We're short of a starter camera drone. Beginners and teenagers buy from our web shop, fly in the garden or living room, and send back anything that arrives broken or dies in week one. I want a small FPV quadcopter that streams 480p to a phone and flies on our existing 2.4 GHz handset out to 50 m. We name the range by size and this is the 180: 180 mm between opposite rotor centres. Plan on 50,000 a year. Factory cost should be about $15, without handset and charger.

It ships with its propellers on, in a tray 270 x 270 x 60 mm inside. Aim for 80 g ready to fly. It should hover 9 minutes on one 3.7 V cell, which the customer swaps without tools and charges on our standard lead (keyed two-pole plug, 2.0 mm pitch). It needs to lift 1.5 times its own weight or it feels dead. It has to take a 1.5 m/s landing and a 1 m fall, and a propeller caught in grass mustn't cook a motor. It's for dry days only. The pilot must be able to tell nose from tail at dusk. The camera should tilt by finger from level to 30 degrees down and come off without tools, so we can post a new one instead of taking back the whole drone. We'd also like to sell propeller guards later, so leave somewhere to fix them. A dead motor should be a bench job without soldering.

For making it we have the usual toy-trade network: board assembly, die casting, CNC milling and turning, plastics moulding with a toolroom, printing, stamping, wire and small-fastener makers, foam and film converters, and the normal catalogues for motors, cells and hardware.

---

## What the flight and the falls ask

Opposite rotor centres 180 mm apart put neighbours 127.3 mm apart. Propellers of 116 mm leave 11 mm between discs and sweep a 244 mm square, inside the 270 mm tray.

- **Landing at 1.5 m/s:** a 0.09 kg craft carries 0.5 x 0.09 x 1.5² = 0.10 J. Shared by four legs, with leg, arm and turf together giving about 3 mm, that is 16 N a leg.
- **Fall from 1 m:** I take 25 N from the 13 g cell on whatever holds it in, about 200 g.
- **Rotor torque:** I estimate 2.6 mN m in hover at 5,400 rpm and 4.4 mN m at full throttle at 7,000 rpm, both to be tested.

## Large slow propellers or small fast ones

| Choice | Taken | Set aside | Why |
|---|---|---|---|
| Drive | brushed motor, one gear stage, 116 mm propeller | same motor, direct | 4.4 / 0.63 = 7.0 A needed; a blocked motor draws only 3.7 / 0.8 = 4.6 A |
| | | direct, 65 mm propeller | ideal hover power rises 116 / 65 = 1.8 times, so 10 minutes becomes about 6 |
| | | brushless | 4 x 6 = 24 power switches instead of 4, against a $15 target |
| Hull | two X-shaped shells | body with plug-in arms | a joint 35 mm from the middle would carry 16 N x 45 mm = 0.72 N m |
| Camera | clip-on pod under the belly | built into the nose | a fault would bring back the whole craft |
| Cell | bay open at the tail | hatch in the canopy | the hatch would open over the board and its plugs |

## Getting the torque from a 7 mm motor

The motor is a coreless 7 x 20 mm, 0.63 mN m per ampere. A 9-tooth brass pinion drives a 48-tooth wheel, module 0.3, at 8.55 mm centres: 5.33 to 1.

- **Torque available:** at the 1.6 A limit, 0.63 x 1.6 x 5.33 x 0.9 = 4.8 mN m. I count on 4.5 against the 4.4 needed, which is thin; if the propeller asks for more, its blades need less pitch.
- **Voltage at full throttle:** 2.5 V of back-EMF plus 1.46 A x 0.8 ohm = 3.6 V, only 0.1 V under 3.7 V. The cell's own sag at 6.5 A isn't in that sum and has to be measured. A tired cell will not reach full speed.

The motor stands beside the rotor shaft and hangs down into the hollow leg, which keeps the craft 53 mm high and lets slots in the leg cool it.

The shaft runs in two sintered bronze bushes, their outer faces 10 mm apart, in one carrier that also grips the motor. Gear centres therefore depend on one moulding. Its three ears are clamped between the shells. Lift goes through a clip and washer into the lower bush, with 0.3 mm end float.

The propeller sits on a tapered stem moulded with the wheel. A slot across the stem drives it and a 1.2 x 6 screw holds it. A swapped propeller would flip the craft at take-off, so each hand has its own slot, straight on the clockwise rotors and bent by 60 degrees on the others. The wrong propeller stands 1.7 mm high instead of seating.

The steel shaft reaches 1.8 mm up into the propeller's hub. If it ended below the hub, the stem there would be plastic alone, 2.7 mm thick round a 0.95 mm hole:

- **Blade struck at its tip:** taken as flat, it begins to yield 18 mm from the axis at 17.7 x 1² / 6 x 30 MPa = 89 N mm, which is 89 x 58 / 40 = 129 N mm at the hub.
- **Plastic alone:** 1.9 mm³ x 65 MPa = 124 N mm, so the stem could break before the blade folds.
- **Shaft alone:** ground to 1.46 mm at the upper bush, 0.306 mm³ x 500 MPa = 153 N mm before it bends. A full fold of the blade takes 1.5 times its first yield, 193 N mm, so the shaft can bend first: its wire must yield above 640 MPa or the blade be thinner.

## A hull that lands on its motors' legs

The shells meet at a flat seam 30.5 mm above ground. Walls are generally 1.0 mm, thicker along the crest of body and pods. Twelve screws clamp the pods and four the body, all from below.

Each foot's centre is 9.9 mm inboard of its rotor, within the outline of the leg's top, so a level landing presses the leg into the pod instead of prying at its screws. Two bosses with 1.8 mm holes on each pod wait for guards.

## Keeping the cell in and letting the customer get it out

The 42 x 25 x 7.5 mm cell slides in from the tail against foam; the bay has room for swelling to 8.3 mm. Two posts on the door hold it. They bear 4.4 mm above the hinge and the latch holds about 12.5 mm above it, so 25 N in a fall becomes 25 x 4.4 / 12.5 = 9 N on the barb. The latch frees at about 4 N by hand.

## A camera that clicks off

The camera's shoe slides into rails under the belly and a sprung tongue clicks into a slot. About 3.3 N at its end frees it, and a three-pole plug parts the lead. The lens sits in a drum between two cheeks. Rubber rings hold the tilt and a lug stops it at level and at 35 degrees down.

## Materials and processes at 50,000 a year

| Piece | Material | Process and what it asks |
|---|---|---|
| Shells | ABS | moulded, parted and gated at the seam; upper vents run along the draw |
| Legs, door, camera and drum halves | ABS | moulded, with slides for side slots, undercuts and hinge holes where needed |
| Lenses | PC | moulded, LED tube on the back |
| Carrier | PBT-GF30 | moulded; crush ribs take up bore tolerance |
| Wheel with stem | acetal | moulded, gated on the stem so the wheel fills from its middle; a second insert forms the other hand's slot, and the hands run in white and black so that assembly can tell them apart |
| Propellers | PP | moulded, one tool per hand, run in black and red |
| Rotor shaft | stainless 304 | headed from drawn wire that yields at 500 MPa or more (above 640 MPa unless the blade is made thinner), rolled groove and knurl, ground journal |
| Arm bands | PVC film | die cut |
| Flight board | FR4 | four layers, assembled |

One leg, one carrier and, apart from its stem's slot, one wheel serve all four corners, which keeps the tool count down.

Motors, pinions, bushes, clips, cell, WiFi module, image sensor, LEDs, plugs, switch and screws are bought.

## Wires, lamps and a blocked propeller

Motor and lamp wires lie in slots in the arms' cross ribs, below the seam and away from the gears. Each slot is 0.1 mm narrower than its pair. A 31 mm aerial, a quarter wave at 2.4 GHz, lies under the canopy.

Green lamps in front, red behind and a white one in the nose show the heading; black and red propellers repeat it by day.

Each motor has a shunt. Firmware starts the motors at 0.3 duty and is to cut all four within 20 ms of a stall.

Firmware also reads the cell's voltage and flashes the lamps for landing while the craft can still lift 1.5 times its weight. That takes 94% of full speed and 88% of its current, so 2.35 + 1.03 = 3.4 V at full throttle. The matching voltage in hover is to be measured.

## Building it and opening it again

1. Lamps go into the legs and nose, and the legs onto the lower shell.
2. The four complete drives drop in, then the board.
3. The camera slides on, and the motor, lamp and camera plugs go in.
4. The upper shell closes and is screwed from below; bands and propellers follow.
5. The cell and door go in last.

A motor change means four propeller screws, sixteen shell screws and a plug, with no soldering. A leg change also means lifting out its drive, because the leg's screws lie under it.

## Check against the brief

| Target | Verdict |
|---|---|
| 180 mm between opposite rotors | met, 180 |
| Tray 270 x 270 x 60 mm | met, 244 x 244 x 53 with propellers at any angle |
| 80 g | missed: estimated 91 g plus about 3 g of wires and small parts. Closing the gap would take a third out of 41 g of hull mouldings; I keep the 1.0 mm walls for falls. Question for the buyer: is 94 g acceptable? |
| 9 min hover | to be tested; 0.5 Ah / 3 A = 10 min to empty, estimated 9.5 without the landing warning; 9 min takes 0.45 Ah, 90% of the cell, so the warning may well come first; the cell and its bay must then grow, or the craft lose weight |
| Lift 1.5 times weight | to be tested at 3.7 V, estimated 1.7; missed on a nearly empty cell, about 1.35; firmware flashes the lamps for landing before lift falls below 1.5, and the 9 minutes are to be tested down to there |
| 1.5 m/s landing, 1 m fall | to be tested, the fall also onto a propeller: its blade folds fully only at 193 N mm, after the shaft begins to bend at 153, so wire or blade must change first |
| Blocked propeller | to be tested; depends on firmware |
| 50 m range, 480p | to be tested; the video module is rated 480p; the board's radio must match the existing handset's protocol, which we still need from the buyer |
| Tilt to 30 degrees down | met, 0 to 35 |
| Cell and camera off without tools | met |
| Standard charging lead | met, keyed two-pole plug, 2.0 mm pitch |
| Nose from tail at dusk | to be tested at 50 m |
| Guard mounting | met, two bosses a pod |
| Motor change without soldering | met; the spare motor is sold with its plug and pinion fitted |
| Dry days only | met; vents stay open, no seals |
| Arrives whole, outlives week one | not shown; the packed tray needs a drop test, motor brushes and gears an endurance run |
| $15 | not costed; served by brushed motors, shared corner parts and two-colour use of the propeller tools; quotes for all pieces are needed before tools are ordered |

Two weak spots remain. A propeller of the wrong hand can still be screwed down on top of the stem, 1.7 mm high, by someone who ignores the gap, and it then flips the craft at take-off. This stays open: firmware must cut the motors as the gyro sees the craft tip. The propeller's screw has only about 3 mm of full thread in the stem below the slot; its hold has to be tested, also after several changes of propeller.

design.py (build123d, millimetres) builds the pieces and their assembly, and ends with product, the parts list, where each made piece names the folder of its shop programs. Its other words: bodies: what moves as one, the first standing still; joins: how the copies of a body hold; joints: a tree, each at 0 in the pose drawn; after: joints that move first; holds_by: the pair that keeps a setting, or hand, or load; flexible: thin and springy; stops: copies that meet at the end of a range; couples: gears, screws, belts and cables; followers: pushed along until they touch; cables: drawn only; order: each copy with the way it comes from, and how far; show: about six seconds of the product at work; limbs: a latch, tab or flap that bends as part of its piece; yearly: how many are made in a year; spec: the ratings, loads, sizes and flows of such a product; drives: what moves each axis; balances: it walks, flies, swims or balances. Part 1 of 2:

FILE: design.py
"""A geared toy quadcopter with a WiFi camera. The nose points to -y."""

import math
from bisect import bisect
from functools import cache

from build123d import *


# ---- Layout. Along an arm, s runs out from the middle and w across; in a pod, x runs out from the rotor's axis.
DIAGONAL = 180
ROTOR_R = DIAGONAL / 2
ARMS = {"front right": 225, "front left": 315, "rear left": 45, "rear right": 135}
BLADE_ANGLES = (133, 51, 135, 46)
SEAM = 30.5
WALL, BAY_WALL = 1.0, 1.3
DRAFT = 0.7
PLAY = 0.15

# ---- Skin: the rim's (s, w) from waist to pod, and the crest's (distance, z, fullness) above and below.
RIM = [(21, 21), (26, 17.1), (33, 13.9), (45, 10.8), (55, 9.1), (65, 8.2), (71, 7.9), (75, 8), (78, 8.5), (81, 9.6), (85, 11.4), (ROTOR_R, 12.2)]
CREST = {1: [(0, 47.4, 2), (15, 46.3, 2), (30, 43.1, 2), (45, 40, 2), (55, 38, 2), (65, 36.6, 2), (73, 36, 2), (81, 36.2, 2.2), (ROTOR_R, 36.4, 2.7)],
         -1: [(0, 16.9, 2.2), (15, 16.9, 2.2), (30, 17.1, 2.2), (45, 18.8, 2.1), (55, 21.1, 2), (65, 23.4, 2), (73, 24.6, 2.2), (81, 24.4, 2.4), (ROTOR_R, 24.1, 2.7)]}
# A crease sweeps from arm to arm before the canopy's top, and another behind it. Rows: s, its place from crest (0) to rim (1), its lift, the cove under it.
CREASE = [(0, 0.21, 1.1, 3.4), (20, 0.3, 1, 3.2), (34, 0.41, 0.7, 2.6), (48, 0.49, 0.4, 1.6), (60, 0.54, 0.2, 0.7), (68, 0.55, 0, 0), (ROTOR_R, 0.55, 0, 0)]
CREASE_INSET = 0.02
STATIONS = [*range(0, 68, 4), *range(68, 89, 2), 89, 89.7, ROTOR_R]
RIM_LEAN = 0.03
ROOF_GAIN = [(16, 0.35), (28, 0), (58, 0), (71, 0.35)]  # (distance, share): the shells are thicker along the crest of body, necks and pods
POD_NOSE = [(8, 3.9), (11.5, 3.2), (13.3, 2.1), (14.1, 0)]  # (x, radius)
COLLAR = [(1.6, 35), (3.3, 35), (3.2, 38), (2.8, 39.3), (1.6, 39.3)]  # (radius, z)
COLLAR_BORE, COLLAR_GUSSETS = 3.7, (130, 180, 230)
CROWN_R, CROWN_Z, CROWN_LUGS, CROWN_LUG = 5.8, 37.1, (-108, 0, 108), (3, 2.2)
GUARD_ANGLE, GUARD_BOSS, GUARD_HOLE = 64, 4, 1.8  # two bosses on each pod take a propeller guard's pegs
PINION_WINDOW = 3.2
VENT_W = 1.3
ARM_VENTS = [(45 + 3.4 * k, 6.4) for k in range(4)]  # (s, inner end)
POD_VENTS = [(78 + 3.6 * k, 4.6 + k) for k in range(3)]
VENT_SILL = 33.5
FLANK_VENTS = [(19.4 - 2.6 * k, z) for k, z in enumerate((26, 24.6, 24, 23.4))]  # (y, lower end)
FLANK_VENT_X, FLANK_VENT_TOP = 26, 28.6
BAND_S, BAND_W, BAND_T = 73, 2.3, 0.2
BAND_ARCS = (4.4, 10.7, 56)  # side radius, top radius, the side's angle

# ---- Screws and what the shells hide
SCREW_D, SCREW_L, SCREW_HEAD = 1.4, 5, (2.7, 1.15, 0.4)  # head's diameter and height, point
PILOT, CLEAR, BOSS, WELL = 1.1, 1.6, 3.1, 3
POD_SCREW_W, POD_SCREW_X, POD_SCREW_Z = 9.35, 9.8, 28
POD_SCREWS = [(0, -POD_SCREW_W), (0, POD_SCREW_W), (POD_SCREW_X, 0)]
BODY_SCREW_S, BODY_SCREW_Z = 34, 32
LEG_SCREW = (-0.5, 4.7)
RIB = 1.0
ARM_RIBS = [(42, 8, 10.1), (62, 5.2, 7.1)]  # (s, inner and outer edge of the horns)
HORN, SILL_Z = 1.2, 22
COMBS = [(72, 2), (62, 2), (42, 4.8)]  # (s, w of the two slots that grip the motor's and the lamp's wires)
COMB_Z, COMB_GRIP = 28.6, 0.1
LAMP_SIDES = (1, -1, 1, -1)

# ---- Belly, battery bay and door. The bay takes a 752540 cell up to 25.5 x 43 x 8.3, swollen.
CELL, PULL_TAB = (25, 42, 7.5), (7.5, 5, 6.5, 0.1)  # the tab's x, width, length and thickness
BELLY_Z, BELLY_FRONT, BELLY_REAR, BELLY_W, BELLY_CORNER = 16.3, -28.6, 30.5, 29.2, 7
FLOOR, KEEL_TOP = BELLY_Z + 1.6, 18.3
BAY_FRONT, BAY_W, BAY_H, BAY_DRAFT = -22.4, 26, 8.3, 0.5
BAY_RAMP, BAY_FLARE, ROOF = (20.2, 22.7), 0.8, 1.35  # behind the ramp, the higher mouth is the pocket for plug and leads
BAY_OPENS = (BELLY_REAR - BAY_FRONT) * math.tan(math.radians(BAY_DRAFT))
SILL, LINTEL = FLOOR - BAY_OPENS, FLOOR + BAY_H + BAY_FLARE + BAY_OPENS
BAY_VENTS, BAY_VENT_Y, BAY_VENT_L = (-7.5, -2.5, 2.5, 7.5), 16.5, 9
FOAM, FOAM_SQUEEZE = (16, 3, 6), 0.8
CELL_Y = BAY_FRONT + FOAM[1] - FOAM_SQUEEZE
HINGE_Y, HINGE_Z, KNUCKLE, LUG_X = BELLY_REAR + WALL / 2, 15.3, 3.6, 11
DOOR_T, DOOR_OPEN, HINGE_SCREW_L, HEEL = 1.3, 160, 6, (16, 3.2, 1.2)
DOOR_TOP = LINTEL - 0.3
DOOR_POST_X, DOOR_POST_Z = (11, 12.5), (17.7, 21.7)
CATCH_PLAY = 0.2
# The latch frees at about 4 N. The cell bears on posts low on the door, so that a third of its 25 N in a crash reaches the barb.
LATCH_ROOT, LATCH_X, LATCH_Y, LATCH_ARM, LATCH_DEPTH = -11, (6.5, 9.5), BELLY_REAR - 1.4, 2.2, 4.8
LATCH_SLIT, LATCH_BARB, LATCH_BEND = 1.5, 0.8, 4
LATCH_RAMP = 2.3  # the barb's lead-in, at 45 degrees: its toe swings in under the lintel

# ---- Legs and lamps. Rows: z, inner and outer x, half width inside and outside, fullness.
LEG = [(0, -13.2, -6.5, 3.4, 3.4, 2), (1, -13.8, -5.4, 3.95, 4.1, 2), (5, -14.1, -2.3, 4.2, 5, 2.4), (10, -14.3, 0.7, 4.5, 5.8, 2.7),
       (15, -14.6, 3.3, 4.9, 6.4, 2.7), (20, -14.8, 5.5, 5.3, 7, 2.6), (26, -15.1, 7.6, 5.6, 7.7, 2.4)]
LEG_TOP = LEG[-1][0]
POD_FLOOR = LEG_TOP + 1.2
LEG_SLOTS = [(-11.7 + 3.45 * k, 14 + 4 * k) for k in range(3)]  # (x, lower end)
LEG_SLOT_TOP = 25.1
LENS, LENS_T, LENS_X, LENS_Z, LENS_TILT = (14.8, 9), 1.1, 1.3, 12, 29
LENS_WINDOW = (10.6, 6.2)
LED_D, LED_L, LED_LEADS, LED_SHIFT = 3, 3.8, 0.8, 1
LED_SOCKET, GLUE_PLAY = (5.5, 2.7), 0.2
NOSE_LENS, NOSE_LENS_Y, NOSE_LENS_Z = 8.8, -28.5, 22.5

# ---- Drive: a 7 x 20 coreless motor, one spur stage, a 1.5 shaft in two bushes
MODULE, PINION_TEETH, WHEEL_TEETH, SHIFT = 0.3, 9, 48, 0.3
PINION_BACKLASH, WHEEL_BACKLASH = 0.02, 0.06
CENTRES = MODULE * (PINION_TEETH + WHEEL_TEETH) / 2
MOTOR_D, MOTOR_L, MOTOR_SHAFT, MOTOR_SHAFT_L, MOTOR_Z = 7, 20, 1, 3.7, 30.5
MOTOR_CRUSH, BUSH_CRUSH, CRUSH_ROOM = 0.09, 0.06, 0.1  # on the diameter: the ribs' grip, and the bore's play
CRUSH_RIBS, CRUSH_RIB = 8, 0.4  # their number and radius
MOTOR_GRIP, MOTOR_REST = 5.5, MOTOR_Z - MOTOR_L - 0.35
PINION_L, PINION_BORE = 2.8, 0.98
PINION_Z = MOTOR_Z + MOTOR_SHAFT_L - PINION_L  # pressed on until it is flush with the shaft's end
CARRIER_Z, CARRIER_H, CARRIER_WALL, DECK_W = 21.2, 10, 0.8, 14.6
EAR_Z, EAR_T, EAR_W, EAR_HOLE = 29, 1, 3.1, 1.5
BUSH = (1.5, 4, 2)
WHEEL_Z, WHEEL_HUB, WHEEL_RISE, WHEEL_FACE, WHEEL_WEB, WHEEL_RIM = CARRIER_Z + CARRIER_H, (3.4, 3.3), 0.5, 2, 0.9, 11.6
SHAFT_D, JOURNAL, KNURL, WHEEL_BORE = 1.5, 1.46, 1.56, 1.48
SHAFT_Z, SHAFT_TOP = 19.6, 41.5  # the shaft ends inside the propeller's hub
KNURL_Z = (WHEEL_Z + 0.5, WHEEL_Z + WHEEL_HUB[1])
STEM_NECK, STEM_D, STEM_PLAY, STEM_TOP, STEM_DRAFT = 3.1, 2.55, 0.1, 47, 0.55
DOG = (0.8, 1.8)  # width and depth of the slot across the stem's top, which drives the propeller
DOG_ARMS = {-1: (0, 180), 1: (0, 120)}  # straight on a clockwise rotor, bent on an anticlockwise one: neither takes the other's propeller
END_FLOAT = 0.3
WASHER = (1.6, 3.4, 0.3)
CLIP = (1.2, 3.2, 0.3)  # DIN 6799 size 1.2
WASHER_Z = CARRIER_Z - END_FLOAT - WASHER[2]
CLIP_Z = WASHER_Z - CLIP[2]
PROP_SCREW, PROP_SCREW_L, PROP_PILOT = 1.2, 6, 0.95  # its tip ends 0.5 above the shaft

# ---- Propeller, from the foot of its hub. Rows: radius, leading edge (across, up), trailing edge (across, up), thickness, camber.
HUB_Z, HUB_D, HUB_L, HUB_RECESS = 39.7, 4.2, 12.3, 2.8
PROP_R, TIP_ROUND, BLADE_EDGE = 58, 4.5, 0.7
BLADE = [(0, 4, 12.3, -4, 12.3, 2.2, 0), (5, 4.7, 12.9, -4.6, 10.1, 1.8, 0.4), (12, 4.7, 13, -8.3, 7.2, 1.2, 0.8), (18, 4.6, 13, -11.4, 5.3, 1, 1),
         (25, 4.5, 13, -10.7, 6.3, 0.95, 0.9), (42, 4.3, 13, -6.8, 9.3, 0.85, 0.6), (60, 4.1, 12.9, -2.7, 12, 0.8, 0.2)]
BLADE_STEP = 2.5

# ---- Camera. Rows: y, width, corner radius.
CAMERA = [(-35, 17.3, 1.7), (-27.5, 17.3, 1.7), (-22.5, 21, 3), (-7, 21, 3), (-2, 18, 3)]
CAMERA_Z, CAMERA_H, CAMERA_WALL = 9.4, 8.6, 1.1
CAMERA_TOP = CAMERA_Z + CAMERA_H / 2
CAMERA_RIBS = (-21.5, -8, 1.5, 0.3)  # from y, to y, off the seam, proud
CAMERA_SCREWS, CAMERA_SCREW_Z = [(-5.7, -21.2), (5.7, -21.2), (0, -7)], 7.2
MODULE_SOCKET = (5.4, -14)
CAMERA_VENTS, CAMERA_VENT_L = (-16.8, -14.2, -11.6), 11
DRUM_Y, DRUM_R, DRUM_W, DRUM_GAP, DRUM_TILT = -29.6, 4.4, 11.6, 0.8, 15
DRUM_RANGE, DRUM_STOP_R = (0, 35), 5.5  # degrees below the horizon
BARREL, BARREL_L, PUPIL = 7, 5.3, 1.8
TRUNNION, TRUNNION_L, RING = 2, 1.7, (2, 1)
SENSOR = (4.5, 2, 3.8, 2.6)  # base's side and depth, lens holder's diameter and length
SENSOR_PLAY = 0.03
RIBBON = (6, 2.2, 0.15)  # width, fold, thickness
SHOE_W, SHOE_NECK, SHOE_FRONT, NECK_FRONT, SHOE_REAR = 12.8, 9.6, -27.2, -25.4, -10
SHOE_TOP = BELLY_Z - 0.1
SHOE_Z = SHOE_TOP - WALL
RAILS_W, RAIL_FRONT, RAIL_PLAY, LEAD_IN = 16, -23, 0.1, (1.6, 0.6)  # a lead-in's length and depth
# The camera's catch frees at about 3.3 N
TONGUE_W, TONGUE_T, TONGUE_END, NAIL_GAP = 9.4, 1.5, 10.5, 0.9
BARB_Y, BARB, TONGUE_PRELOAD, TONGUE_TRAVEL, TONGUE_BEND = 5.5, 0.8, 0.2, 1.4, 5
TONGUE_Z = SHOE_TOP - TONGUE_T
FIN = 1.6
LAP_H, LAP_FRONT, LAP_PLAY = 0.5, -25.5, 0.04
WIFI, WIFI_Z, RIBBON_SOCKET_Y = (17.6, 19, 0.8), CAMERA_SCREW_Z + CAMERA_WALL, -19
WIFI_PINS, WIFI_PIN = [(-7.3, -15), (5.4, -8.2)], 1.2
WIFI_TOP = WIFI_Z + WIFI[2]

# ---- Flight board
BOARD_W, BOARD_FRONT, BOARD_REAR, BOARD_CORNER, BOARD_T, BOARD_Z = 35, -16.5, 26.5, 2, 0.8, 31.2
BOARD_TOP = BOARD_Z + BOARD_T  # the longest solder pins, 3.4 on the motor sockets, end 0.7 above the bay's roof
BOARD_HOLES = [(side * 15, y) for y in (-7, 12.5) for side in (-1, 1)]
MOTOR_SOCKETS = [(-11.8, -13), (11.8, -13), (11.8, 18.6), (-11.8, 18.6)]
LAMP_SOCKETS = [(-5.4, -13.6), (5.4, -13.6), (5.4, 18), (-5.4, 18), (0, -13.6)]
CAMERA_SOCKET = (14.6, 1)
LEAD_SLOT = (19, -1)
BATTERY_PADS, LEAD_GUIDE_TOP = [(6.8, 24.4), (9.9, 24.4)], BOARD_Z - 1.4
AERIAL_PAD, AERIAL_L = (-15.6, -2.5), 31  # a quarter wave at 2.4 GHz
SWITCH, KNOB, SWITCH_TRAVEL = (8.6, 4.4, 4.4), (2, 4), 2
SWITCH_Y = BOARD_REAR - SWITCH[1] / 2
# Poles, pitch, the socket's length, width and height, the plug's top: JST PH 2.0 and Molex PicoBlade 1.25.
PH, PICO_2, PICO_3 = (2, 2, 5.9, 4.5, 6, 8), (2, 1.25, 4.25, 3.2, 4.2, 5.7), (3, 1.25, 5.5, 3.2, 4.2, 5.7)
PH_PINS = (0.5, 0.55, 3.4)  # a solder pin's diameter, its place across the socket, its length
PLUG_GRIP = 0.05
PACK_PLUG = (-5.7, 27.2)
MOTOR_WIRE, LAMP_WIRE, PACK_WIRE = 0.7, 0.6, 1.1

PODS = [Rot(0, 0, a) * Pos(ROTOR_R, 0, 0) for a in ARMS.values()]
ARM_PLACES = [Rot(0, 0, a) for a in ARMS.values()]
LENS_PLANE = Plane((LENS_X, 0, LENS_Z), x_dir=(math.sin(math.radians(LENS_TILT)), 0, math.cos(math.radians(LENS_TILT))),
                   z_dir=(math.cos(math.radians(LENS_TILT)), 0, -math.sin(math.radians(LENS_TILT))))
LENS_SEAT = LENS_PLANE.offset(-LENS_T)
NOSE_SEAT = Plane.XZ.shift_origin((0, 0, NOSE_LENS_Z)).offset(-NOSE_LENS_Y)
BAY_FLOOR = Pos(0, BAY_FRONT, FLOOR) * Rot(-BAY_DRAFT, 0, 0) * Pos(0, -BAY_FRONT, 0)
BASE = (Align.CENTER, Align.CENTER, Align.MIN)
HANG = (Align.CENTER, Align.CENTER, Align.MAX)


# ======== Curves and plain bodies

def through(rows, x, column=1, level=False):
    """The value at x on a smooth curve through the rows that never overshoots them; level: it ends flat."""
    xs, ys = [r[0] for r in rows], [r[column] for r in rows]
    rates = [(ys[k + 1] - ys[k]) / (xs[k + 1] - xs[k]) for k in range(len(xs) - 1)]
    slopes = [0 if level else rates[0], *(2 * p * q / (p + q) if p * q > 0 else 0 for p, q in zip(rates, rates[1:])), 0 if level else rates[-1]]
    k = min(max(bisect(xs, x) - 1, 0), len(rates) - 1)
    h = xs[k + 1] - xs[k]
    t = min(max((x - xs[k]) / h, 0), 1)
    return (1 + 2 * t) * (1 - t) ** 2 * ys[k] + t * (1 - t) ** 2 * h * slopes[k] + t * t * (3 - 2 * t) * ys[k + 1] + t * t * (t - 1) * h * slopes[k + 1]


def polar(radius, angle):
    return radius * math.cos(math.radians(angle)), radius * math.sin(math.radians(angle))


def block(xs, ys, zs):
    """A box between two x, two y and two z."""
    return Solid.make_box(*(abs(b - a) for a, b in (xs, ys, zs)), Plane((min(xs), min(ys), min(zs))))


def about(middle, size):
    return middle - size / 2, middle + size / 2


def peg(x, y, d, tip, root, draft=DRAFT):
    """A round boss or core pin along z, d across at its tip and drafted toward its root."""
    plane, length = Plane((x, y, tip), z_dir=(0, 0, root - tip)), abs(root - tip)
    return Solid.make_cone(d / 2, d / 2 + length * math.tan(math.radians(draft)), length, plane) if draft else Solid.make_cylinder(d / 2, length, plane)


def rib(xs, ys, tip, root):
    """A square rib along z, drafted from its tip toward its root."""
    more = 2 * abs(root - tip) * math.tan(math.radians(DRAFT))
    length, width, up = abs(xs[1] - xs[0]), abs(ys[1] - ys[0]), tip > root
    corner = Plane((min(xs) - more / 2, max(ys) + more / 2 if up else min(ys) - more / 2, root), x_dir=(1, 0, 0), z_dir=(0, -1 if up else 1, 0))
    return Solid.make_wedge(length + more, abs(root - tip), width + more, more / 2, more / 2, length + more / 2, width + more / 2, corner)


def tunnel(rows):
    """A ruled body along y through rows of (y, half width, bottom, top)."""
    return Solid.make_loft([Wire.make_polygon([(-half, y, low), (half, y, low), (half, y, high), (-half, y, high)]) for y, half, low, high in rows], ruled=True)


def copies(places, shapes):
    return [place * shape for place in places for shape in shapes]


# ======== The skin: one surface from the waist to the pod, mirrored and patterned

def waist_share(s):
    """1 in the body, where the sections of neighbouring arms bend to meet, and 0 out on the arm."""
    return through([(35, 1), (68, 0)], s, level=True)


@cache
def rim(wall):
    ways = [Vector(1, -1), *(Vector(b) - Vector(a) for a, b in zip(RIM, RIM[2:])), Vector(1, 0)]
    spots = [Vector(p) + way.normalized().cross(Vector(0, 0, 1)) * wall for p, way in zip(RIM, ways)]
    spots.append(spots[-1] + Vector(5, -0.2))  # the rim runs on into the pod's round end without a kink
    return [(p.X ** 2 - waist_share(p.X) * p.Y ** 2, p.X * p.Y) for p in spots]


def outward(s, w, wall=0):
    """0 on an arm's crest, 1 on the rim."""
    return s * w / through(rim(wall), s * s - waist_share(s) * w * w, level=True)


def skin_z(s, w, side, wall=0):
    distance = math.sqrt(s * s + waist_share(s) * w * w)
    crest, fullness = (through(CREST[side], distance, k, level=True) for k in (1, 2))
    rise = math.sqrt(max(1 - outward(s, w, wall) ** fullness, 0) + RIM_LEAN ** 2) - RIM_LEAN
    roof = wall * (1 + through(ROOF_GAIN, distance, level=True) * through([(0.3, 1), (0.62, 0)], outward(s, w, wall), level=True))
    return SEAM + side * (abs(crest - SEAM) - roof) * rise / (math.hypot(1, RIM_LEAN) - RIM_LEAN)


def crease(s, w, wall):
    """The crease beside that spot: its place between crest and rim, its lift, and the cove under it."""
    rows = [(along ** 2, *rest) for along, *rest in CREASE]
    place, lift, cove = (through(rows, s * s - waist_share(s) * w * w, k, level=True) for k in (1, 2, 3))
    return place - CREASE_INSET * wall, lift * (1 - CREASE_INSET * wall / place) ** 2, cove


def skin_section(s, side, wall, creased):
    """Two curves: from the crest to the crease's line, and on to the rim. The sections fan from 45 degrees at the waist to square on the arm."""
    ds, dw = polar(1, 45 + 45 * math.sin(math.pi / 2 * min(s / 68, 1)))

    def reach(goal):
        near, far = 0, 40
        while far - near > 1e-9:
            mid = (near + far) / 2
            near, far = (mid, far) if outward(s + mid * ds, mid * dw, wall) < goal(s + mid * ds, mid * dw) else (near, mid)
        return far

    def at(turn):
        plan = s + far * math.sin(turn) * ds, far * math.sin(turn) * dw
        out, (place, lift, cove) = outward(*plan, wall), crease(*plan, wall)
        u = (out - place) / (1 - place)
        more = (lift * (1 - u) - cove * u) * (1 - u) ** 2 if u > 0 else lift * (out / place) ** 2
        return Vector(*plan, skin_z(*plan, side, wall) + creased * more)

    far, curves = reach(lambda *plan: 1), []
    knee = math.asin(reach(lambda *plan: crease(*plan, wall)[0]) / far)
    for start, end, steps in ((0, knee, 4), (knee, math.pi / 2, 8)):
        step = (end - start) / steps
        spots = [at(start + k * step) for k in range(steps + 1)]
        ways = [(at(start + step / 100) - spots[0]) * 100, (spots[-1] - at(end - step / 100)) * 100]
        if start:
            spots[-1] = Vector(spots[-1].X, spots[-1].Y, SEAM)
            ways[-1] = Vector(RIM_LEAN * ds, RIM_LEAN * dw, -side) * abs(spots[-2].Z - SEAM)
        curves.append(Edge.make_spline(spots, ways, parameters=list(range(steps + 1)), scale=False))
    return curves


@cache
def skin(side, wall=0):
    """The X body above (1) or below (-1) the seam as one solid; with a wall, the room inside it."""
    sections = [Wire([*skin_section(s, side, wall, side > 0), *(e.mirror(Plane.XZ) for e in skin_section(s, side, wall, False))]) for s in STATIONS]
    arm = Shell.make_loft(sections)
    end = [e for e in arm.edges() if e.position_at(0.5).X > ROTOR_R - 0.01 and e.position_at(0.5).Y > 0]
    faces = [f.rotate(Axis.Z, 45) for f in (*arm.faces(), *(Face.revolve(e, -180, Axis((ROTOR_R, 0, 0), (0, 0, 1))) for e in end))]
    faces += [f.mirror(Plane.YZ) for f in faces]
    faces += [f.mirror(Plane.XZ) for f in faces]
    seam = [e for f in faces for e in f.edges() if abs(e.position_at(0.5).Z - SEAM) < 0.01]
    return Solid(Shell([*faces, Face(Wire(seam))])).fix()


def pod_nose(side, wall=0):
    """The half of the small nose at the end of a pod that lies on that side of the seam."""
    spots = [Vector(x - wall * (1 - r / POD_NOSE[0][1]), max(r - wall, 0), SEAM) for x, r in POD_NOSE]
    foot = Vector(spots[0].X, 0, SEAM)
    outline = Wire([Edge.make_spline(spots, [Vector(1, -0.1), Vector(0, -1)]), Edge.make_line(spots[-1], foot), Edge.make_line(foot, spots[0])])
    return Solid.revolve(Face(outline), 180, Axis((0, 0, SEAM), (side, 0, 0)))


# ======== Shells

def upper_vents():
    """The slots in the flanks of the upper arms and beside the pods; each ends on a sill."""
    with BuildPart() as slots:
        with BuildSketch(Plane.XY.offset(VENT_SILL)):
            for s, w in ARM_VENTS + POD_VENTS:
                with Locations((s, w + 3), (s, -w - 3)):
                    SlotOverall(6, VENT_W, rotation=90)
        extrude(amount=8, taper=-DRAFT)
    return copies(ARM_PLACES, slots.part.solids())


def switch_notch():
    return rib(about(0, KNOB[0] + SWITCH_TRAVEL + 0.6), (BOARD_REAR, BOARD_REAR + 5), BOARD_TOP + (SWITCH[2] + KNOB[0]) / 2 + 0.3, SEAM - 1)


def make_upper_shell():
    guards = [polar(CROWN_R, side * GUARD_ANGLE) for side in (-1, 1)]
    vents, foot = upper_vents(), SEAM + 4
    with BuildPart() as pod_top:
        with BuildSketch(Plane.XZ):
            Polygon(*COLLAR, align=None)
        revolve(axis=Axis.Z)
        # the crown: a bowed wall from one guard boss to the other, lugs, and spokes and gussets to the collar
        with BuildSketch(Plane.XZ.rotated((0, 0, -GUARD_ANGLE))):
            with Locations((CROWN_R, foot)):
                Trapezoid(RIB + 0.5, CROWN_Z - 0.2 - foot, 87, align=(Align.CENTER, Align.MIN))
        revolve(axis=Axis.Z, revolution_arc=2 * GUARD_ANGLE)
        add([peg(*p, GUARD_BOSS, CROWN_Z, foot, 3) for p in guards])
        for a in CROWN_LUGS:
            for z, more in ((foot, 0.4), (CROWN_Z, 0)):
                with BuildSketch(Plane.XY.offset(z)):
                    with Locations(Location((*polar(CROWN_R + 0.4, a), 0), a)):
                        RectangleRounded(CROWN_LUG[0] + more, CROWN_LUG[1] + more, 0.9)
            loft(ruled=True)
        with Locations(*[Rot(0, 0, a) for a in (-GUARD_ANGLE, 0, GUARD_ANGLE)]):
            add(rib((2.5, CROWN_R + 2.5), about(0, RIB), CROWN_Z - 0.3, foot - 0.3))
        for a in COLLAR_GUSSETS:
            with BuildSketch(Plane.XZ.rotated((0, 0, a))):
                Polygon((2.2, foot), (5.2, foot), (5, CROWN_Z - 0.7), (2.2, COLLAR[-1][1] - 0.3), align=None)
            extrude(amount=RIB / 2, both=True)
        add(pod_nose(1))
    with BuildPart() as room:
        add(skin(1, WALL))
        add(copies(PODS, [pod_nose(1, WALL)]))
        # screw bosses and cross ribs
        add(copies(PODS, [peg(*p, BOSS, EAR_Z + EAR_T, SEAM + 7) for p in POD_SCREWS]), mode=Mode.SUBTRACT)
        add(copies(ARM_PLACES, [peg(BODY_SCREW_S, 0, BOSS, BODY_SCREW_Z + WALL, SEAM + 16)]), mode=Mode.SUBTRACT)
        add(copies(ARM_PLACES, [rib(about(s, RIB), (-12, 12), skin_z(s, 0, 1, WALL) - 1.8, SEAM + 14) for s, *_ in ARM_RIBS]), mode=Mode.SUBTRACT)
    with BuildPart() as shell:
        add(skin(1))
        add(copies(PODS, pod_top.part.solids()))
        add(room.part, mode=Mode.SUBTRACT)
        add(copies(PODS, [peg(*p, BOSS, EAR_Z + EAR_T, SEAM) for p in POD_SCREWS]))
        holes = [peg(0, 0, COLLAR_BORE, COLLAR[-1][1], SEAM + 2, 5), peg(-CENTRES, 0, PINION_WINDOW, SEAM + 8, SEAM + 2, 0)]
        holes += [peg(*p, GUARD_HOLE, SEAM + 8, SEAM + 2, 0) for p in guards]
        holes += [peg(*p, PILOT, POD_SCREW_Z + SCREW_L + 0.5, EAR_Z, 0) for p in POD_SCREWS]
        add(copies(PODS, holes) + copies(ARM_PLACES, [peg(BODY_SCREW_S, 0, PILOT, BODY_SCREW_Z + 8, BODY_SCREW_Z, 0)]), mode=Mode.SUBTRACT)
        add([*vents, switch_notch()], mode=Mode.SUBTRACT)
    return shell.part


def belly(wall=0, taper=-DRAFT):
    """The battery bay's box, round at the nose; with a wall, the room in it."""
    with BuildPart() as box:
        with BuildSketch(Plane.XY.offset(BELLY_Z + wall)) as plan:
            with Locations((0, (BELLY_FRONT + BELLY_REAR) / 2)):
                Rectangle(BELLY_W - 2 * wall, BELLY_REAR - BELLY_FRONT - 2 * wall)
            fillet(plan.vertices().group_by(Axis.Y)[0], BELLY_CORNER - wall)
        extrude(amount=SEAM - BELLY_Z - wall, taper=taper)
    return box.part


def leg_socket(more, top):
    """The leg's top outline, grown by more, as a prism below that height."""
    return Solid.extrude(Face(leg_section(LEG_TOP, -more)).moved(Pos(0, 0, top - LEG_TOP)), (0, 0, -5))


def bay_rows(front, rear):
    """The closed bay for the cell. It widens to its mouth, for the slide that forms it."""
    opens = lambda y: (y - BAY_FRONT) * math.tan(math.radians(BAY_DRAFT))
    return [(y, BAY_W / 2 + opens(y), FLOOR - opens(y), FLOOR + BAY_H + flare + opens(y)) for y, flare in zip((front, *BAY_RAMP, rear), (0, 0, BAY_FLARE, BAY_FLARE))]


def doorway(depth=8):
    """The bay, and the rebate for the door."""
    return [tunnel(bay_rows(BAY_FRONT, BELLY_REAR)), block(about(0, BELLY_W + 0.4), (BELLY_REAR, BELLY_REAR + depth), (SILL, LINTEL))]


def floor_windows():
    """Vents under the cell, and the slot for the camera's catch."""
    vents = [rib(about(x, VENT_W), about(BAY_VENT_Y, BAY_VENT_L), FLOOR + 1, BELLY_Z - 1) for x in BAY_VENTS]
    return [*vents, block(about(0, TONGUE_W + 0.8), (BARB_Y - CATCH_PLAY, BARB_Y + 3.5), (BELLY_Z - 1, FLOOR + 1))]


def rail_channel():
    """The way for the camera's shoe and its neck, flared at the mouth; the shoe ends against the rear wall."""
    length, depth = LEAD_IN
    opens = (SHOE_REAR - RAIL_FRONT) * math.tan(math.radians(BAY_DRAFT))
    rows = [(RAIL_FRONT, depth), (RAIL_FRONT + length, opens), (SHOE_REAR, 0)]
    shoe = tunnel([(y, SHOE_W / 2 + RAIL_PLAY + more, SHOE_Z - more, BELLY_Z) for y, more in rows])
    return [shoe, tunnel([(y, SHOE_NECK / 2 + PLAY + more, CAMERA_Z, BELLY_Z) for y, more in (rows[0], (rows[1][0], 0), (SHOE_REAR + 2, 0))])]


def comb_slots():
    """In each cross rib a slot for the motor's two wires and one for the lamp's, with a mouth to press them in by."""
    slots = []
    for arm, side in zip(ARM_PLACES, LAMP_SIDES):
        for s, w in COMBS:
            for at, d in ((side * w, LAMP_WIRE), (-side * w, MOTOR_WIRE)):
                half = d - COMB_GRIP / 2
                edge = [(half, COMB_Z - d / 2), (half, SEAM - 0.7), (half + 0.4, SEAM)]
                outline = [(s - RIB, at + y, z) for y, z in edge + [(-y, z) for y, z in edge[::-1]]]
                slots.append(arm * Solid.extrude(Face(Wire.make_polygon(outline)), (2 * RIB, 0, 0)))
    return slots


def flank_vents():
    with BuildPart() as slots:
        for side in (-1, 1):
            with BuildSketch(Plane.YZ.offset(side * FLANK_VENT_X)):
                for y, low in FLANK_VENTS:
                    with Locations((y, (low + FLANK_VENT_TOP) / 2)):
                        SlotOverall(FLANK_VENT_TOP - low, VENT_W, rotation=90)
            extrude(amount=side * 14)
    return list(slots.part.solids())


def nose_seat(depth=4):
    return [NOSE_SEAT.location * peg(0, 0, NOSE_LENS + 0.2, 0, depth, 0), NOSE_SEAT.location * peg(0, 0, LED_SOCKET[0] + 0.2, -1.7, 0, 0)]


def make_lower_shell():
    well, (inner_s, inner_w) = WELL + 2 * WALL, COMBS[-1]
    outside, vents = belly(), flank_vents()
    bay_box = belly(-0.02, DRAFT) + rib(about(0, BELLY_W + 0.4), (-6, BELLY_REAR), SEAM, BELLY_Z)
    bay_box &= tunnel([(y, BELLY_W, 0, top + ROOF) for y, _, _, top in bay_rows(BELLY_FRONT - 1, BELLY_REAR + 1)])
    bay_box -= rib(about(0, 2 * BELLY_W), (BELLY_FRONT - 1, BAY_FRONT - BAY_WALL), NOSE_LENS_Z + 1.5, SEAM)
    lamp_room = belly(BAY_WALL) & rib(about(0, BELLY_W), (BELLY_FRONT, BAY_FRONT - BAY_WALL), FLOOR - 1, SEAM - 2)
    with BuildPart() as room:
        add(skin(-1, WALL))
        split(bisect_by=Plane.XY.offset(KEEL_TOP))
        add(copies(PODS, [pod_nose(-1, WALL)]))
        # what stands in the room: the bay, the door frame, the floors over the legs, screw wells, ribs and board posts
        add([bay_box, rib(about(0, BELLY_W + 2 * BAY_WALL), (LATCH_Y + 0.2, BELLY_REAR + 9), LINTEL + BAY_WALL, BELLY_Z)], mode=Mode.SUBTRACT)
        add(copies(PODS, [leg_socket(WALL + 0.1, POD_FLOOR)]), mode=Mode.SUBTRACT)
        add(copies(PODS, [peg(*p, well, EAR_Z, SEAM - 8) for p in POD_SCREWS]), mode=Mode.SUBTRACT)
        ribs = [rib(about(s, RIB), (-14, 14), SEAM, BELLY_Z) for s, _ in COMBS]
        ribs[-1] -= rib(about(inner_s, 2 * RIB), about(0, 2 * inner_w - 4.6), SILL_Z, SEAM)
        add(copies(ARM_PLACES, [*ribs, peg(BODY_SCREW_S, 0, well, BODY_SCREW_Z + WALL, BELLY_Z)]), mode=Mode.SUBTRACT)
        add([peg(*p, BOSS + 0.2, BOARD_Z, BELLY_Z) for p in BOARD_HOLES], mode=Mode.SUBTRACT)
    with BuildPart() as shell:
        add(skin(-1))
        add([outside, *copies(PODS, [pod_nose(-1)])])
        add(room.part, mode=Mode.SUBTRACT)
        add([lamp_room, *comb_slots()], mode=Mode.SUBTRACT)
        # above the seam: the tops of the body's screw wells and board posts, and horns that locate the upper shell
        horns = [block(about(s, RIB), (side * inner, side * outer), (SEAM, SEAM + HORN)) for s, inner, outer in ARM_RIBS for side in (-1, 1)]
        add(copies(ARM_PLACES, [*horns, peg(BODY_SCREW_S, 0, well, BODY_SCREW_Z + WALL, SEAM)]) + [peg(*p, BOSS + 0.2, BOARD_Z, SEAM) for p in BOARD_HOLES])
        # a pad behind the nose lamp, and a guide on the roof that takes the bending off the battery lead's solder joints
        add(rib(about(0, NOSE_LENS + 2), (NOSE_LENS_Y + 0.3, NOSE_LENS_Y + BAY_WALL + 0.1), NOSE_LENS_Z + NOSE_LENS / 2 + 0.8, FLOOR - 0.2))
        with BuildSketch(Plane.XY.offset(LINTEL + ROOF / 2)):
            with Locations(*BATTERY_PADS):
                Circle(BOSS / 2 + 0.1)
        extrude(amount=LEAD_GUIDE_TOP - LINTEL - ROOF / 2)
        add(block(about(0, SWITCH[0] + 1.2), about(SWITCH_Y, 2), (LINTEL + 0.9, SEAM)), mode=Mode.SUBTRACT)  # a groove under the switch's pins
        # the bay with its doorway, the window for the door's barb, and the hinge's lugs
        sill, (run, rise) = (BELLY_Z - 1, SILL + 0.5), polar(1, DOOR_OPEN)
        heel_stop = (KNUCKLE / 2 + (BELLY_Z - HINGE_Z) * run) / rise
        add([*doorway(), block(about(0, 2 * LUG_X), (HINGE_Y - heel_stop, HINGE_Y), sill), block((-15, 15), (BELLY_REAR, HINGE_Y), sill)], mode=Mode.SUBTRACT)
        add(block((LATCH_X[0] - 0.4, LATCH_X[1] + 0.4), (LATCH_Y - 2.3, LATCH_Y), (LINTEL - 1, SEAM)), mode=Mode.SUBTRACT)
        add([peg(*p, PACK_WIRE, BOARD_Z, LINTEL - 1, 0) for p in BATTERY_PADS], mode=Mode.SUBTRACT)
        for side in (-1, 1):
            with BuildSketch(Plane.YZ.offset(side * LUG_X)):
                with Locations((HINGE_Y, HINGE_Z)):
                    Circle(KNUCKLE / 2)
                Polygon((HINGE_Y - 3.8, BELLY_Z + 0.2), (HINGE_Y - 1.2, HINGE_Z - 1.1), (HINGE_Y - 0.7, BELLY_Z + 0.2), align=None)
            extrude(amount=side * (BELLY_W / 2 - LUG_X))
        with BuildSketch(Plane.YZ):
            with Locations((HINGE_Y, HINGE_Z)):
                Circle(PILOT / 2)
        extrude(amount=BELLY_W / 2 + 0.5, both=True, mode=Mode.SUBTRACT)
        # rails for the camera's shoe, and the floor's windows
        add(block(about(0, RAILS_W), (RAIL_FRONT, SHOE_REAR + BAY_WALL), (CAMERA_TOP + 0.05, BELLY_Z + 0.2)))
        add([*rail_channel(), *floor_windows()], mode=Mode.SUBTRACT)
        # the pods: a socket for each leg, and room for motor, bearing tube, ears and wires
        tube, sleeve = BUSH[1] + 2 * CARRIER_WALL + 0.4, MOTOR_D + 2 * CARRIER_WALL + 0.4
        ways = [leg_socket(0.1, LEG_TOP), peg(0, 0, tube, LEG_TOP + 2, LEG_TOP - 1, 0), peg(-CENTRES, 0, sleeve, LEG_TOP + 2, LEG_TOP - 1, 0),
                block((-6.5, -2), (-3.3, 3.3), about(LEG_TOP, 4)), block((-CENTRES - 5.5, -CENTRES), (-1.3, 1.3), about(LEG_TOP, 4))]
        ways += [peg(*p, EAR_W + 0.3, EAR_Z, SEAM + 1, 0) for p in POD_SCREWS]
        add(copies(PODS, ways), mode=Mode.SUBTRACT)
        holes = [peg(LEG_SCREW[0], side * LEG_SCREW[1], CLEAR, LEG_TOP + 2, LEG_TOP - 1, 0) for side in (-1, 1)]
        for x, y, seat in [(*p, POD_SCREW_Z) for p in POD_SCREWS] + [(BODY_SCREW_S - ROTOR_R, 0, BODY_SCREW_Z)]:
            holes += [peg(x, y, WELL, seat, BELLY_Z - 1), peg(x, y, CLEAR, seat + 2, seat, 0)]
        add(copies(PODS, holes) + [peg(*p, PILOT, BOARD_Z - 8, BOARD_Z + 1, 0) for p in BOARD_HOLES], mode=Mode.SUBTRACT)
        # flank vents, the nose lamp's seat, and a slot that passes the camera's plug
        add([*vents, *nose_seat(), rib(about(LEAD_SLOT[0], PICO_3[3] + 0.5), about(LEAD_SLOT[1], PICO_3[2] + 0.5), LINTEL, BELLY_Z)], mode=Mode.SUBTRACT)
    return shell.part


def make_band():
    """A strip of self-adhesive film over the neck of an upper arm."""
    side_r, top_r, angle = BAND_ARCS
    x, z = polar(top_r - side_r, angle)
    with BuildPart() as band:
        with BuildSketch(Plane.YZ):
            with BuildLine():
                for more in (0, BAND_T):
                    CenterArc((x, 0), side_r + more, 0, angle)
                    CenterArc((0, -z), top_r + more, angle, 180 - 2 * angle)
                    CenterArc((-x, 0), side_r + more, 180 - angle, angle)
                for side in (-1, 1):
                    Line((side * (x + side_r), 0), (side * (x + side_r + BAND_T), 0))
            make_face()
        extrude(amount=BAND_W / 2, both=True)
    return band.part


def make_door():
    """The battery door, about its hinge. A slit frees the top edge as a spring arm, whose barb catches behind the lintel."""
    half, top, barb = BELLY_W / 2, DOOR_TOP - HINGE_Z, LINTEL + LATCH_BARB - HINGE_Z
    catch, proud = LATCH_Y - CATCH_PLAY - HINGE_Y, LATCH_DEPTH / 2
    under, sill, crest = top - LATCH_ARM, top - LATCH_ARM - LATCH_SLIT, catch - 0.3
    with BuildPart() as door:
        with BuildSketch(Plane.XZ.offset(WALL / 2)):
            with Locations((0, KNUCKLE / 2 + PLAY)):
                Rectangle(2 * half, top - KNUCKLE / 2 - PLAY, align=(Align.CENTER, Align.MIN))
            Rectangle(2 * (LUG_X - PLAY), KNUCKLE, align=(Align.CENTER, Align.MIN))
            with Locations((LATCH_ROOT, under)):
                Rectangle(LATCH_X[1] + LATCH_SLIT - LATCH_ROOT, LATCH_SLIT, align=(Align.MIN, Align.MAX), mode=Mode.SUBTRACT)
            with Locations((LATCH_X[1], under)):
                Rectangle(LATCH_SLIT, 2 * LATCH_ARM, align=Align.MIN, mode=Mode.SUBTRACT)
        extrude(amount=-DOOR_T)
        # the spring arm is deep across the door; a pillar at its root and a rib below it spread its load
        add([block((-DOOR_POST_X[1], LATCH_X[1]), (-proud, proud), (under, top)), block((-DOOR_POST_X[1], LATCH_ROOT), (-proud, 0), (DOOR_POST_Z[0] - HINGE_Z, top))])
        add([block((-half, LATCH_ROOT), (0, proud), (sill, top)), block((-half, half), (0, proud), (sill - DOOR_T, sill))])
        Cylinder(KNUCKLE / 2, 2 * (LUG_X - PLAY), rotation=(0, 90, 0))
        add(block(about(0, HEEL[0]), (0, HEEL[1]), (-KNUCKLE / 2, HEEL[2] - KNUCKLE / 2)))  # the heel that stops it at the belly's edge
        with BuildSketch(Plane.YZ.offset(LATCH_X[0])):  # barb and thumb grip
            Polygon((proud + 0.6, under), (proud + 0.6, top), (catch, top), (catch, barb), (crest, barb), (crest - LATCH_RAMP, barb - LATCH_RAMP), (crest - LATCH_RAMP, under), align=None)
        extrude(amount=LATCH_X[1] - LATCH_X[0])
        with Locations(Plane.XZ.location):  # two posts along the bay's walls keep the cell against its foam; the plug lies between them
            add([rib([side * x for x in DOOR_POST_X], [z - HINGE_Z for z in DOOR_POST_Z], HINGE_Y - CELL_Y - CELL[1] - 0.05, 0) for side in (-1, 1)])
        for side in (-1, 1):
            with BuildSketch(Plane.YZ.offset(side * LUG_X)):
                Circle(CLEAR / 2)
            extrude(amount=-side * (LUG_X + HINGE_SCREW_L + 0.5 - BELLY_W / 2), mode=Mode.SUBTRACT)
    return door.part


# ======== Legs and lamps

def leg_section(z, wall=0):
    inner, outer, narrow, wide, fullness = (through(LEG, z, k) for k in range(1, 6))
    spots = []
    for c, s in (polar(1, 15 * k) for k in range(24)):
        r = (abs(c) ** fullness + abs(s) ** fullness) ** (-1 / fullness)
        spots.append(((inner + outer) / 2 + ((outer - inner) / 2 - wall) * r * c, ((narrow + wide) / 2 + (wide - narrow) / 2 * r * c - wall) * r * s, z))
    return Wire([Edge.make_spline(spots, periodic=True, parameters=list(range(25)))])


@cache
def leg_body(wall=0):
    levels = [wall, 2, 3.5, 5.5, 8, 11, 14, 17, 20, 23, LEG_TOP] if wall else [0, 0.8, 2, 3.5, 5.5, 8, 11, 14, 17, 20, 23, LEG_TOP]
    return Solid.make_loft([leg_section(z, wall) for z in levels])


def leg_slots():
    with BuildPart() as slots:
        for side in (-1, 1):
            with BuildSketch(Plane.XZ.offset(side * 2)):
                for x, low in LEG_SLOTS:
                    with Locations((x, (low + LEG_SLOT_TOP) / 2)):
                        SlotOverall(LEG_SLOT_TOP - low, VENT_W, rotation=90)
            extrude(amount=side * 6)
    return list(slots.part.solids())


def lens_recess():
    """The lens's seat and the window in it; their upper ends lie level, so that a slide draws out along x."""
    lean = math.tan(math.radians(LENS_TILT + 2)) / 2
    with BuildPart() as recess:
        for (length, width), rises in (((LENS[0] + 0.2, LENS[1] + 0.2), (0, 3)), (LENS_WINDOW, (-WALL, 0))):
            for rise in rises:
                with BuildSketch(LENS_SEAT.offset(rise)):
                    with Locations((rise * lean, 0)):
                        Ellipse(length / 2 + rise * (lean + 0.03), width / 2 + rise * 0.05)
            loft(ruled=True)
    return recess.part


def make_leg():
    screws = [(LEG_SCREW[0], side * LEG_SCREW[1]) for side in (-1, 1)]
    slots, recess = leg_slots(), lens_recess()
    with BuildPart() as room:
        add(leg_body(WALL))
        split(bisect_by=LENS_SEAT.offset(-WALL), keep=Keep.BOTTOM)
        add([peg(*p, BOSS - 0.2, LEG_TOP, 4) for p in screws], mode=Mode.SUBTRACT)  # screw bosses
        add([rib(about(-CENTRES, RIB), (side * 2, side * 7), MOTOR_REST, 0) for side in (-1, 1)], mode=Mode.SUBTRACT)  # they keep the motor from dropping out of mesh
    with BuildPart() as leg:
        add(leg_body())
        add(room.part, mode=Mode.SUBTRACT)
        add([recess, *slots], mode=Mode.SUBTRACT)
        add([peg(*p, PILOT, POD_FLOOR - SCREW_L - 0.6, LEG_TOP + 1, 0) for p in screws], mode=Mode.SUBTRACT)
    return leg.part


def lamp_socket(x):
    """The tube on a lens's back in which its LED is glued."""
    return peg(x, 0, LED_SOCKET[0] - 0.1, -LED_SOCKET[1], 0) - peg(x, 0, LED_D + GLUE_PLAY, -LED_SOCKET[1], 0, 0)


def make_leg_lens():
    with BuildPart() as lens:
        with BuildSketch():
            Ellipse(LENS[0] / 2, LENS[1] / 2)
        extrude(amount=LENS_T)
        fillet(lens.edges().group_by(Axis.Z)[-1], 0.5)
        add(lamp_socket(LED_SHIFT))
    return lens.part


def make_nose_lens():
    with BuildPart() as lens:
        with BuildSketch(Plane.XZ):
            with BuildLine():
                Polyline((0, LENS_T + 0.6), (0, 0), (NOSE_LENS / 2, 0), (NOSE_LENS / 2, LENS_T - 0.2))
                TangentArc((0, LENS_T + 0.6), (NOSE_LENS / 2, LENS_T - 0.2), tangent=(1, 0))
            make_face()
        revolve(axis=Axis.Z)
        add(lamp_socket(0))
    return lens.part


def make_led():
    """A 3 mm flat-top LED with clipped leads; its top is at z = 0."""
    with BuildPart() as led:
        Cylinder(LED_D / 2, LED_L, align=HANG)
        with Locations((0, 0, -LED_L)):
            Cylinder(LED_D / 2 + 0.4, 0.9, align=BASE)
            with Locations((0, -1.27), (0, 1.27)):
                Box(0.5, 0.5, LED_LEADS, align=HANG)
    return led.part


# ======== Drives

def gear_outline(teeth, shift, backlash):
    """Involute teeth of 20 degrees, the first on +x."""
    pressure = math.radians(20)
    pitch = MODULE * teeth / 2
    base, tip, root = pitch * math.cos(pressure), pitch + MODULE * (1 + shift), pitch - MODULE * (1.25 - shift)
    involute = lambda a: math.tan(a) - a
    thick = MODULE * (math.pi / 2 + 2 * shift * math.tan(pressure)) - backlash
    half = lambda r: math.degrees(thick / (2 * pitch) + involute(pressure) - involute(math.acos(min(base / r, 1))))
    low, edges = max(base, root), []
    for at in (360 * k / teeth for k in range(teeth)):
        spot = lambda r, side, turn=0: polar(r, at + turn + side * half(r))
        for side in (-1, 1):
            edges.append(Edge.make_three_point_arc(*(spot(r, side) for r in (low, (low + tip) / 2, tip))))
            if root < low:
                edges.append(Edge.make_line(spot(root, side), spot(low, side)))
        edges += [Edge.make_line(spot(tip, -1), spot(tip, 1)), Edge.make_line(spot(root, 1), spot(root, -1, 360 / teeth))]
    return Face(Wire(edges))


def dog(hand, width, zs):
    """The two arms of the slot in a stem, or of the bar in a propeller's hub that lies in it."""
    return [Rot(0, 0, a) * block((0, STEM_NECK / 2), about(0, width), zs) for a in DOG_ARMS[hand]]


def main_gear(hand):
    """The wheel and the tapered stem that carries the propeller. The shaft is pressed in to the end of its bore."""
    z = lambda height: height - WHEEL_Z
    hub, bore, neck = WHEEL_HUB[0] / 2, WHEEL_BORE / 2, STEM_NECK / 2
    with BuildPart() as gear:
        extrude(gear_outline(WHEEL_TEETH, -SHIFT, WHEEL_BACKLASH).moved(Pos(0, 0, WHEEL_RISE)), WHEEL_FACE, dir=(0, 0, 1))
        for level in (WHEEL_RISE, WHEEL_RISE + (WHEEL_FACE + WHEEL_WEB) / 2):  # the web lies in the middle of the rim
            with Locations((0, 0, level)):
                Cylinder(WHEEL_RIM / 2, (WHEEL_FACE - WHEEL_WEB) / 2, align=BASE, mode=Mode.SUBTRACT)
        with PolarLocations(3.7, 5):
            Hole(1.2)
        with BuildSketch(Plane.XZ):
            Polygon((0, 0), (hub, 0), (hub, WHEEL_HUB[1]), (neck, z(HUB_Z) - 1), (STEM_D / 2, z(HUB_Z) + 0.2), (0, z(HUB_Z) + 0.2), align=None)
        revolve(axis=Axis.Z)
        add(peg(0, 0, STEM_D, z(STEM_TOP), z(HUB_Z) - 1.4, STEM_DRAFT))
        with BuildSketch(Plane.XZ):
            Polygon((0, 0), (bore + 0.25, 0), (bore, 0.4), (bore, z(SHAFT_TOP)), (PROP_PILOT / 2, z(SHAFT_TOP)), (PROP_PILOT / 2, z(STEM_TOP)), (0, z(STEM_TOP)), align=None)
        revolve(axis=Axis.Z, mode=Mode.SUBTRACT)
        add(dog(hand, DOG[0], about(z(STEM_TOP), 2 * DOG[1])), mode=Mode.SUBTRACT)
    return gear.part


def make_main_gear_cw():
    return main_gear(-1)


def make_main_gear_ccw():
    return main_gear(1)


def make_pinion():
    """A stock pinion with a bore under the shaft's size. Its teeth are."""
    with BuildPart() as pinion:
        extrude(gear_outline(PINION_TEETH, SHIFT, PINION_BACKLASH), PINION_L, dir=(0, 0, 1))
        Hole(PINION_BORE / 2)
        add(peg(0, 0, PINION_BORE, 0.3, 0, 25), mode=Mode.SUBTRACT)
    return pinion.part


def make_rotor_shaft():
    """A plain pin of wire, ground where it runs, with a groove for the clip and a knurl for the gear."""
    z = lambda height: height - SHAFT_Z
    with BuildPart() as shaft:
        Cylinder(JOURNAL / 2, z(KNURL_Z[0]), align=BASE)
        with Locations((0, 0, z(SHAFT_TOP))):
            Cylinder(SHAFT_D / 2, SHAFT_TOP - KNURL_Z[0], align=HANG)
        ends = shaft.edges().filter_by(GeomType.CIRCLE).sort_by(Axis.Z)
        chamfer([ends[0], ends[-1]], 0.12)
        with Locations((0, 0, z(KNURL_Z[0]))):
            Cylinder(KNURL / 2, KNURL_Z[1] - KNURL_Z[0], align=BASE)
        with BuildSketch(Plane.XY.offset(z(CLIP_Z) - 0.05)):
            Circle(JOURNAL)
            Circle(CLIP[0] / 2, mode=Mode.SUBTRACT)
        extrude(amount=CLIP[2] + 0.05, mode=Mode.SUBTRACT)
    return shaft.part


def ribbed_bore(d, crush):
    """A bore with play, and round crush ribs that grip a diameter d without straining the wall."""
    with BuildSketch() as bore:
        Circle((d + CRUSH_ROOM) / 2)
        with PolarLocations((d - crush) / 2 + CRUSH_RIB, CRUSH_RIBS, 180 / CRUSH_RIBS):
            Circle(CRUSH_RIB, mode=Mode.SUBTRACT)
    return bore.sketch

def make_carrier():
    """A bearing tube and a slit motor sleeve under a deck that keeps the wires from the gear, with three ears that the shells clamp."""
    ear, face = EAR_Z - CARRIER_Z, MOTOR_Z - CARRIER_Z
    with BuildPart() as carrier:
        for x, bore in ((0, BUSH[1]), (-CENTRES, MOTOR_D)):
            add(peg(x, 0, bore + 2 * CARRIER_WALL, 0, ear + EAR_T))
            add(peg(x, 0, bore + 2 * CARRIER_WALL, CARRIER_H, ear + EAR_T))
        add(rib((-CENTRES / 2 - 0.5, -2), about(0, 0.7), 0, ear))
        with BuildSketch(Plane.XY.offset(ear)):
            SlotCenterToCenter(2 * POD_SCREW_W, EAR_W, rotation=90)
            with Locations((POD_SCREW_X / 2, 0)):
                SlotCenterToCenter(POD_SCREW_X, EAR_W)
            Polygon((0, -DECK_W / 2), (0, DECK_W / 2), (-CENTRES, MOTOR_D / 2 + 0.6), (-CENTRES, -MOTOR_D / 2 - 0.6), align=None)
        extrude(amount=EAR_T)
        beam, reach = about(0, EAR_W / 2), BOSS / 2 + 0.3  # beams stiffen the ears against the rotor's rocking
        add([block(beam, about(0, 2 * (POD_SCREW_W - reach)), (ear, CARRIER_H)), block((0, POD_SCREW_X - reach), beam, (ear, CARRIER_H))])
        with Locations(*POD_SCREWS):
            Hole(EAR_HOLE / 2)
        for top in (BUSH[2], CARRIER_H):
            extrude(Pos(0, 0, top) * ribbed_bore(BUSH[1], BUSH_CRUSH), BUSH[2], dir=(0, 0, -1), mode=Mode.SUBTRACT)
        extrude(Pos(-CENTRES, 0, face) * ribbed_bore(MOTOR_D, MOTOR_CRUSH), MOTOR_GRIP, dir=(0, 0, -1), mode=Mode.SUBTRACT)
        add([peg(0, 0, BUSH[1] - 0.9, CARRIER_H, 0), peg(-CENTRES, 0, MOTOR_D + CRUSH_ROOM + 0.02, face - MOTOR_GRIP, 0)], mode=Mode.SUBTRACT)
        with Locations((-CENTRES, 0, 0)):
            Hole(2.1)
        add([peg(0, 0, BUSH[1] - 0.15, 0.4, 0, 25), peg(0, 0, BUSH[1] - 0.15, CARRIER_H - 0.4, CARRIER_H, 25),
             peg(-CENTRES, 0, MOTOR_D - 0.15, face - MOTOR_GRIP + 0.5, face - MOTOR_GRIP, 15)], mode=Mode.SUBTRACT)
        # the slit, and a step that clears the leg
        add([rib((-CENTRES - 5, -CENTRES - 2), about(0, 1.9), ear, 0), rib((-CENTRES - 5, -CENTRES), (-5, 5), 3.5, 0)], mode=Mode.SUBTRACT)
    return carrier.part


def blade_section(x, hand):
    """The edge toward -y, middle and edge toward +y of the blade at x, and its thickness; hand 1 turns anticlockwise."""
    lead, high, trail, low, thick, camber = (through(BLADE, abs(x), k) for k in range(1, 7))
    side = hand if x >= 0 else -hand
    a, b = sorted((Vector(x, side * lead, high), Vector(x, side * trail, low)), key=lambda p: p.Y)
    return a, (a + b) / 2 + Vector(0, 0, camber), b, thick


def blade_stations():
    count = round(BLADE[-1][0] / BLADE_STEP)
    return [k * BLADE_STEP for k in range(-count, count + 1)]


def propeller(hand):
    sections, up = [], Vector(0, 0, 0.5)
    for a, mid, b, thick in (blade_section(x, hand) for x in blade_stations()):
        back, face = ([a + way * BLADE_EDGE, mid + way * thick, b + way * BLADE_EDGE] for way in (up, -up))
        sections.append(Wire([Edge.make_spline(back), Edge.make_line(back[2], face[2]), Edge.make_spline(face[::-1]), Edge.make_line(face[0], back[0])]))
    floor = STEM_TOP - HUB_Z
    with BuildPart() as prop:
        add(Solid.make_loft(sections))
        with BuildSketch() as tips:  # each tip is raked back and rounded at its leading corner
            corners = [(PROP_R, -3.2), (PROP_R - 1.5, 3.6), (PROP_R - 9, 4.8), (PROP_R - 9, 9), (PROP_R + 5, 9), (PROP_R + 5, -9), (PROP_R - 1, -9)]
            for side in (-1, 1):
                Polygon(*[(side * x, side * hand * y) for x, y in corners][::-hand], align=None)
            fillet([v for v in tips.vertices() if abs(abs(v.X) - corners[1][0]) < 0.01], TIP_ROUND)
        extrude(amount=HUB_L + 5, dir=(0, 0, 1), mode=Mode.SUBTRACT)
        add(peg(0, 0, HUB_D, 0, HUB_L, 0.6))
        # the tapered bore centres on the gear's stem, and a bar across its floor lies in the stem's slot
        add([peg(0, 0, STEM_D + STEM_PLAY, floor, 0, STEM_DRAFT), peg(0, 0, STEM_D + STEM_PLAY, 0.4, 0, 25)], mode=Mode.SUBTRACT)
        add(dog(hand, DOG[0] - 0.1, (floor - DOG[1] + 0.1, floor)))
        add(peg(0, 0, PROP_SCREW + 0.2, 0, HUB_L, 0), mode=Mode.SUBTRACT)
        add(peg(0, 0, HUB_RECESS - 0.1, floor + WALL, HUB_L + 3), mode=Mode.SUBTRACT)
    return prop.part


def make_propeller_cw():
    return propeller(-1)


def make_propeller_ccw():
    return propeller(1)


def make_motor():
    with BuildPart() as can:
        Cylinder(MOTOR_D / 2, MOTOR_L, align=HANG)
        chamfer(can.edges().filter_by(GeomType.CIRCLE), 0.3)
        Hole(MOTOR_SHAFT / 2 + 0.025, MOTOR_L - 2)
    return can.part


def make_motor_shaft():
    with BuildPart() as shaft:
        with Locations((0, 0, MOTOR_SHAFT_L)):
            Cylinder(MOTOR_SHAFT / 2, MOTOR_SHAFT_L + MOTOR_L - 2.05, align=HANG)
    return shaft.part


def ring(bore, outside, length):
    with BuildPart() as part:
        Cylinder(outside / 2, length, align=BASE)
        Hole(bore / 2)
    return part.part


def make_bush():
    return ring(*BUSH)


def make_thrust_washer():
    return ring(*WASHER)


def make_clip():
    with BuildPart() as clip:
        add(ring(*CLIP))
        with BuildSketch():
            Polygon((0, -0.5), (0.5, -0.5), (2, -1), (2, 1), (0.5, 0.5), (0, 0.5), align=None)
        extrude(amount=CLIP[2], mode=Mode.SUBTRACT)
    return clip.part


def pan_screw(d, length, head, height, point):
    with BuildPart() as screw:
        Cylinder(head / 2, height, align=BASE)
        fillet(screw.edges().group_by(Axis.Z)[-1], 0.45 * height)
        with BuildSketch(Plane.XY.offset(height)):
            for turn in (0, 90):
                Rectangle(0.55 * head, 0.13 * head, rotation=turn)
        extrude(amount=-0.6 * height, mode=Mode.SUBTRACT)
        Cylinder(d / 2, length, align=HANG)
        chamfer(screw.edges().group_by(Axis.Z)[0], point)
    return screw.part


def make_screw():
    return pan_screw(SCREW_D, SCREW_L, *SCREW_HEAD)


def make_hinge_screw():
    return pan_screw(SCREW_D, HINGE_SCREW_L, *SCREW_HEAD)


def make_propeller_screw():
    return pan_screw(PROP_SCREW, PROP_SCREW_L, 2.3, 1, 0.35)


# ======== Camera

def camera_body(wall=0):
    """The housing: full in the middle, narrowed to two round cheeks at the front."""
    rear = CAMERA[-1][0] - 1 - wall
    with BuildPart() as body:
        for y, width, corner in CAMERA:
            with BuildSketch(Plane.XZ.offset(-y)):
                with Locations((0, CAMERA_Z)):
                    RectangleRounded(width - 2.2 * wall, CAMERA_H - 2 * wall, corner - wall)
        loft(ruled=True)
        with BuildSketch(Plane.YZ) as ends:
            front = DRUM_Y - CAMERA_H / 2 + wall
            with Locations(((front + rear) / 2, CAMERA_Z)):
                RectangleRounded(rear - front, CAMERA_H - 2 * wall + 0.4, CAMERA_H / 2 - wall)
        extrude(amount=15, both=True, mode=Mode.INTERSECT)
    return body.part


def seam_lap(wall, height):
    """The housing's outline at the seam, that far inside, as a prism above the seam."""
    plan = camera_body(wall).split(Plane.XY.offset(CAMERA_Z), Keep.BOTTOM).faces().sort_by(Axis.Z)[-1]
    return Solid.extrude(plan, (0, 0, height)) & block((-15, 15), (LAP_FRONT - height, 0), (0, CAMERA_TOP))


def along_drum(radius, width):
    return Solid.make_cylinder(radius, width, Plane.YZ.shift_origin((0, DRUM_Y, CAMERA_Z)).offset(-width / 2))
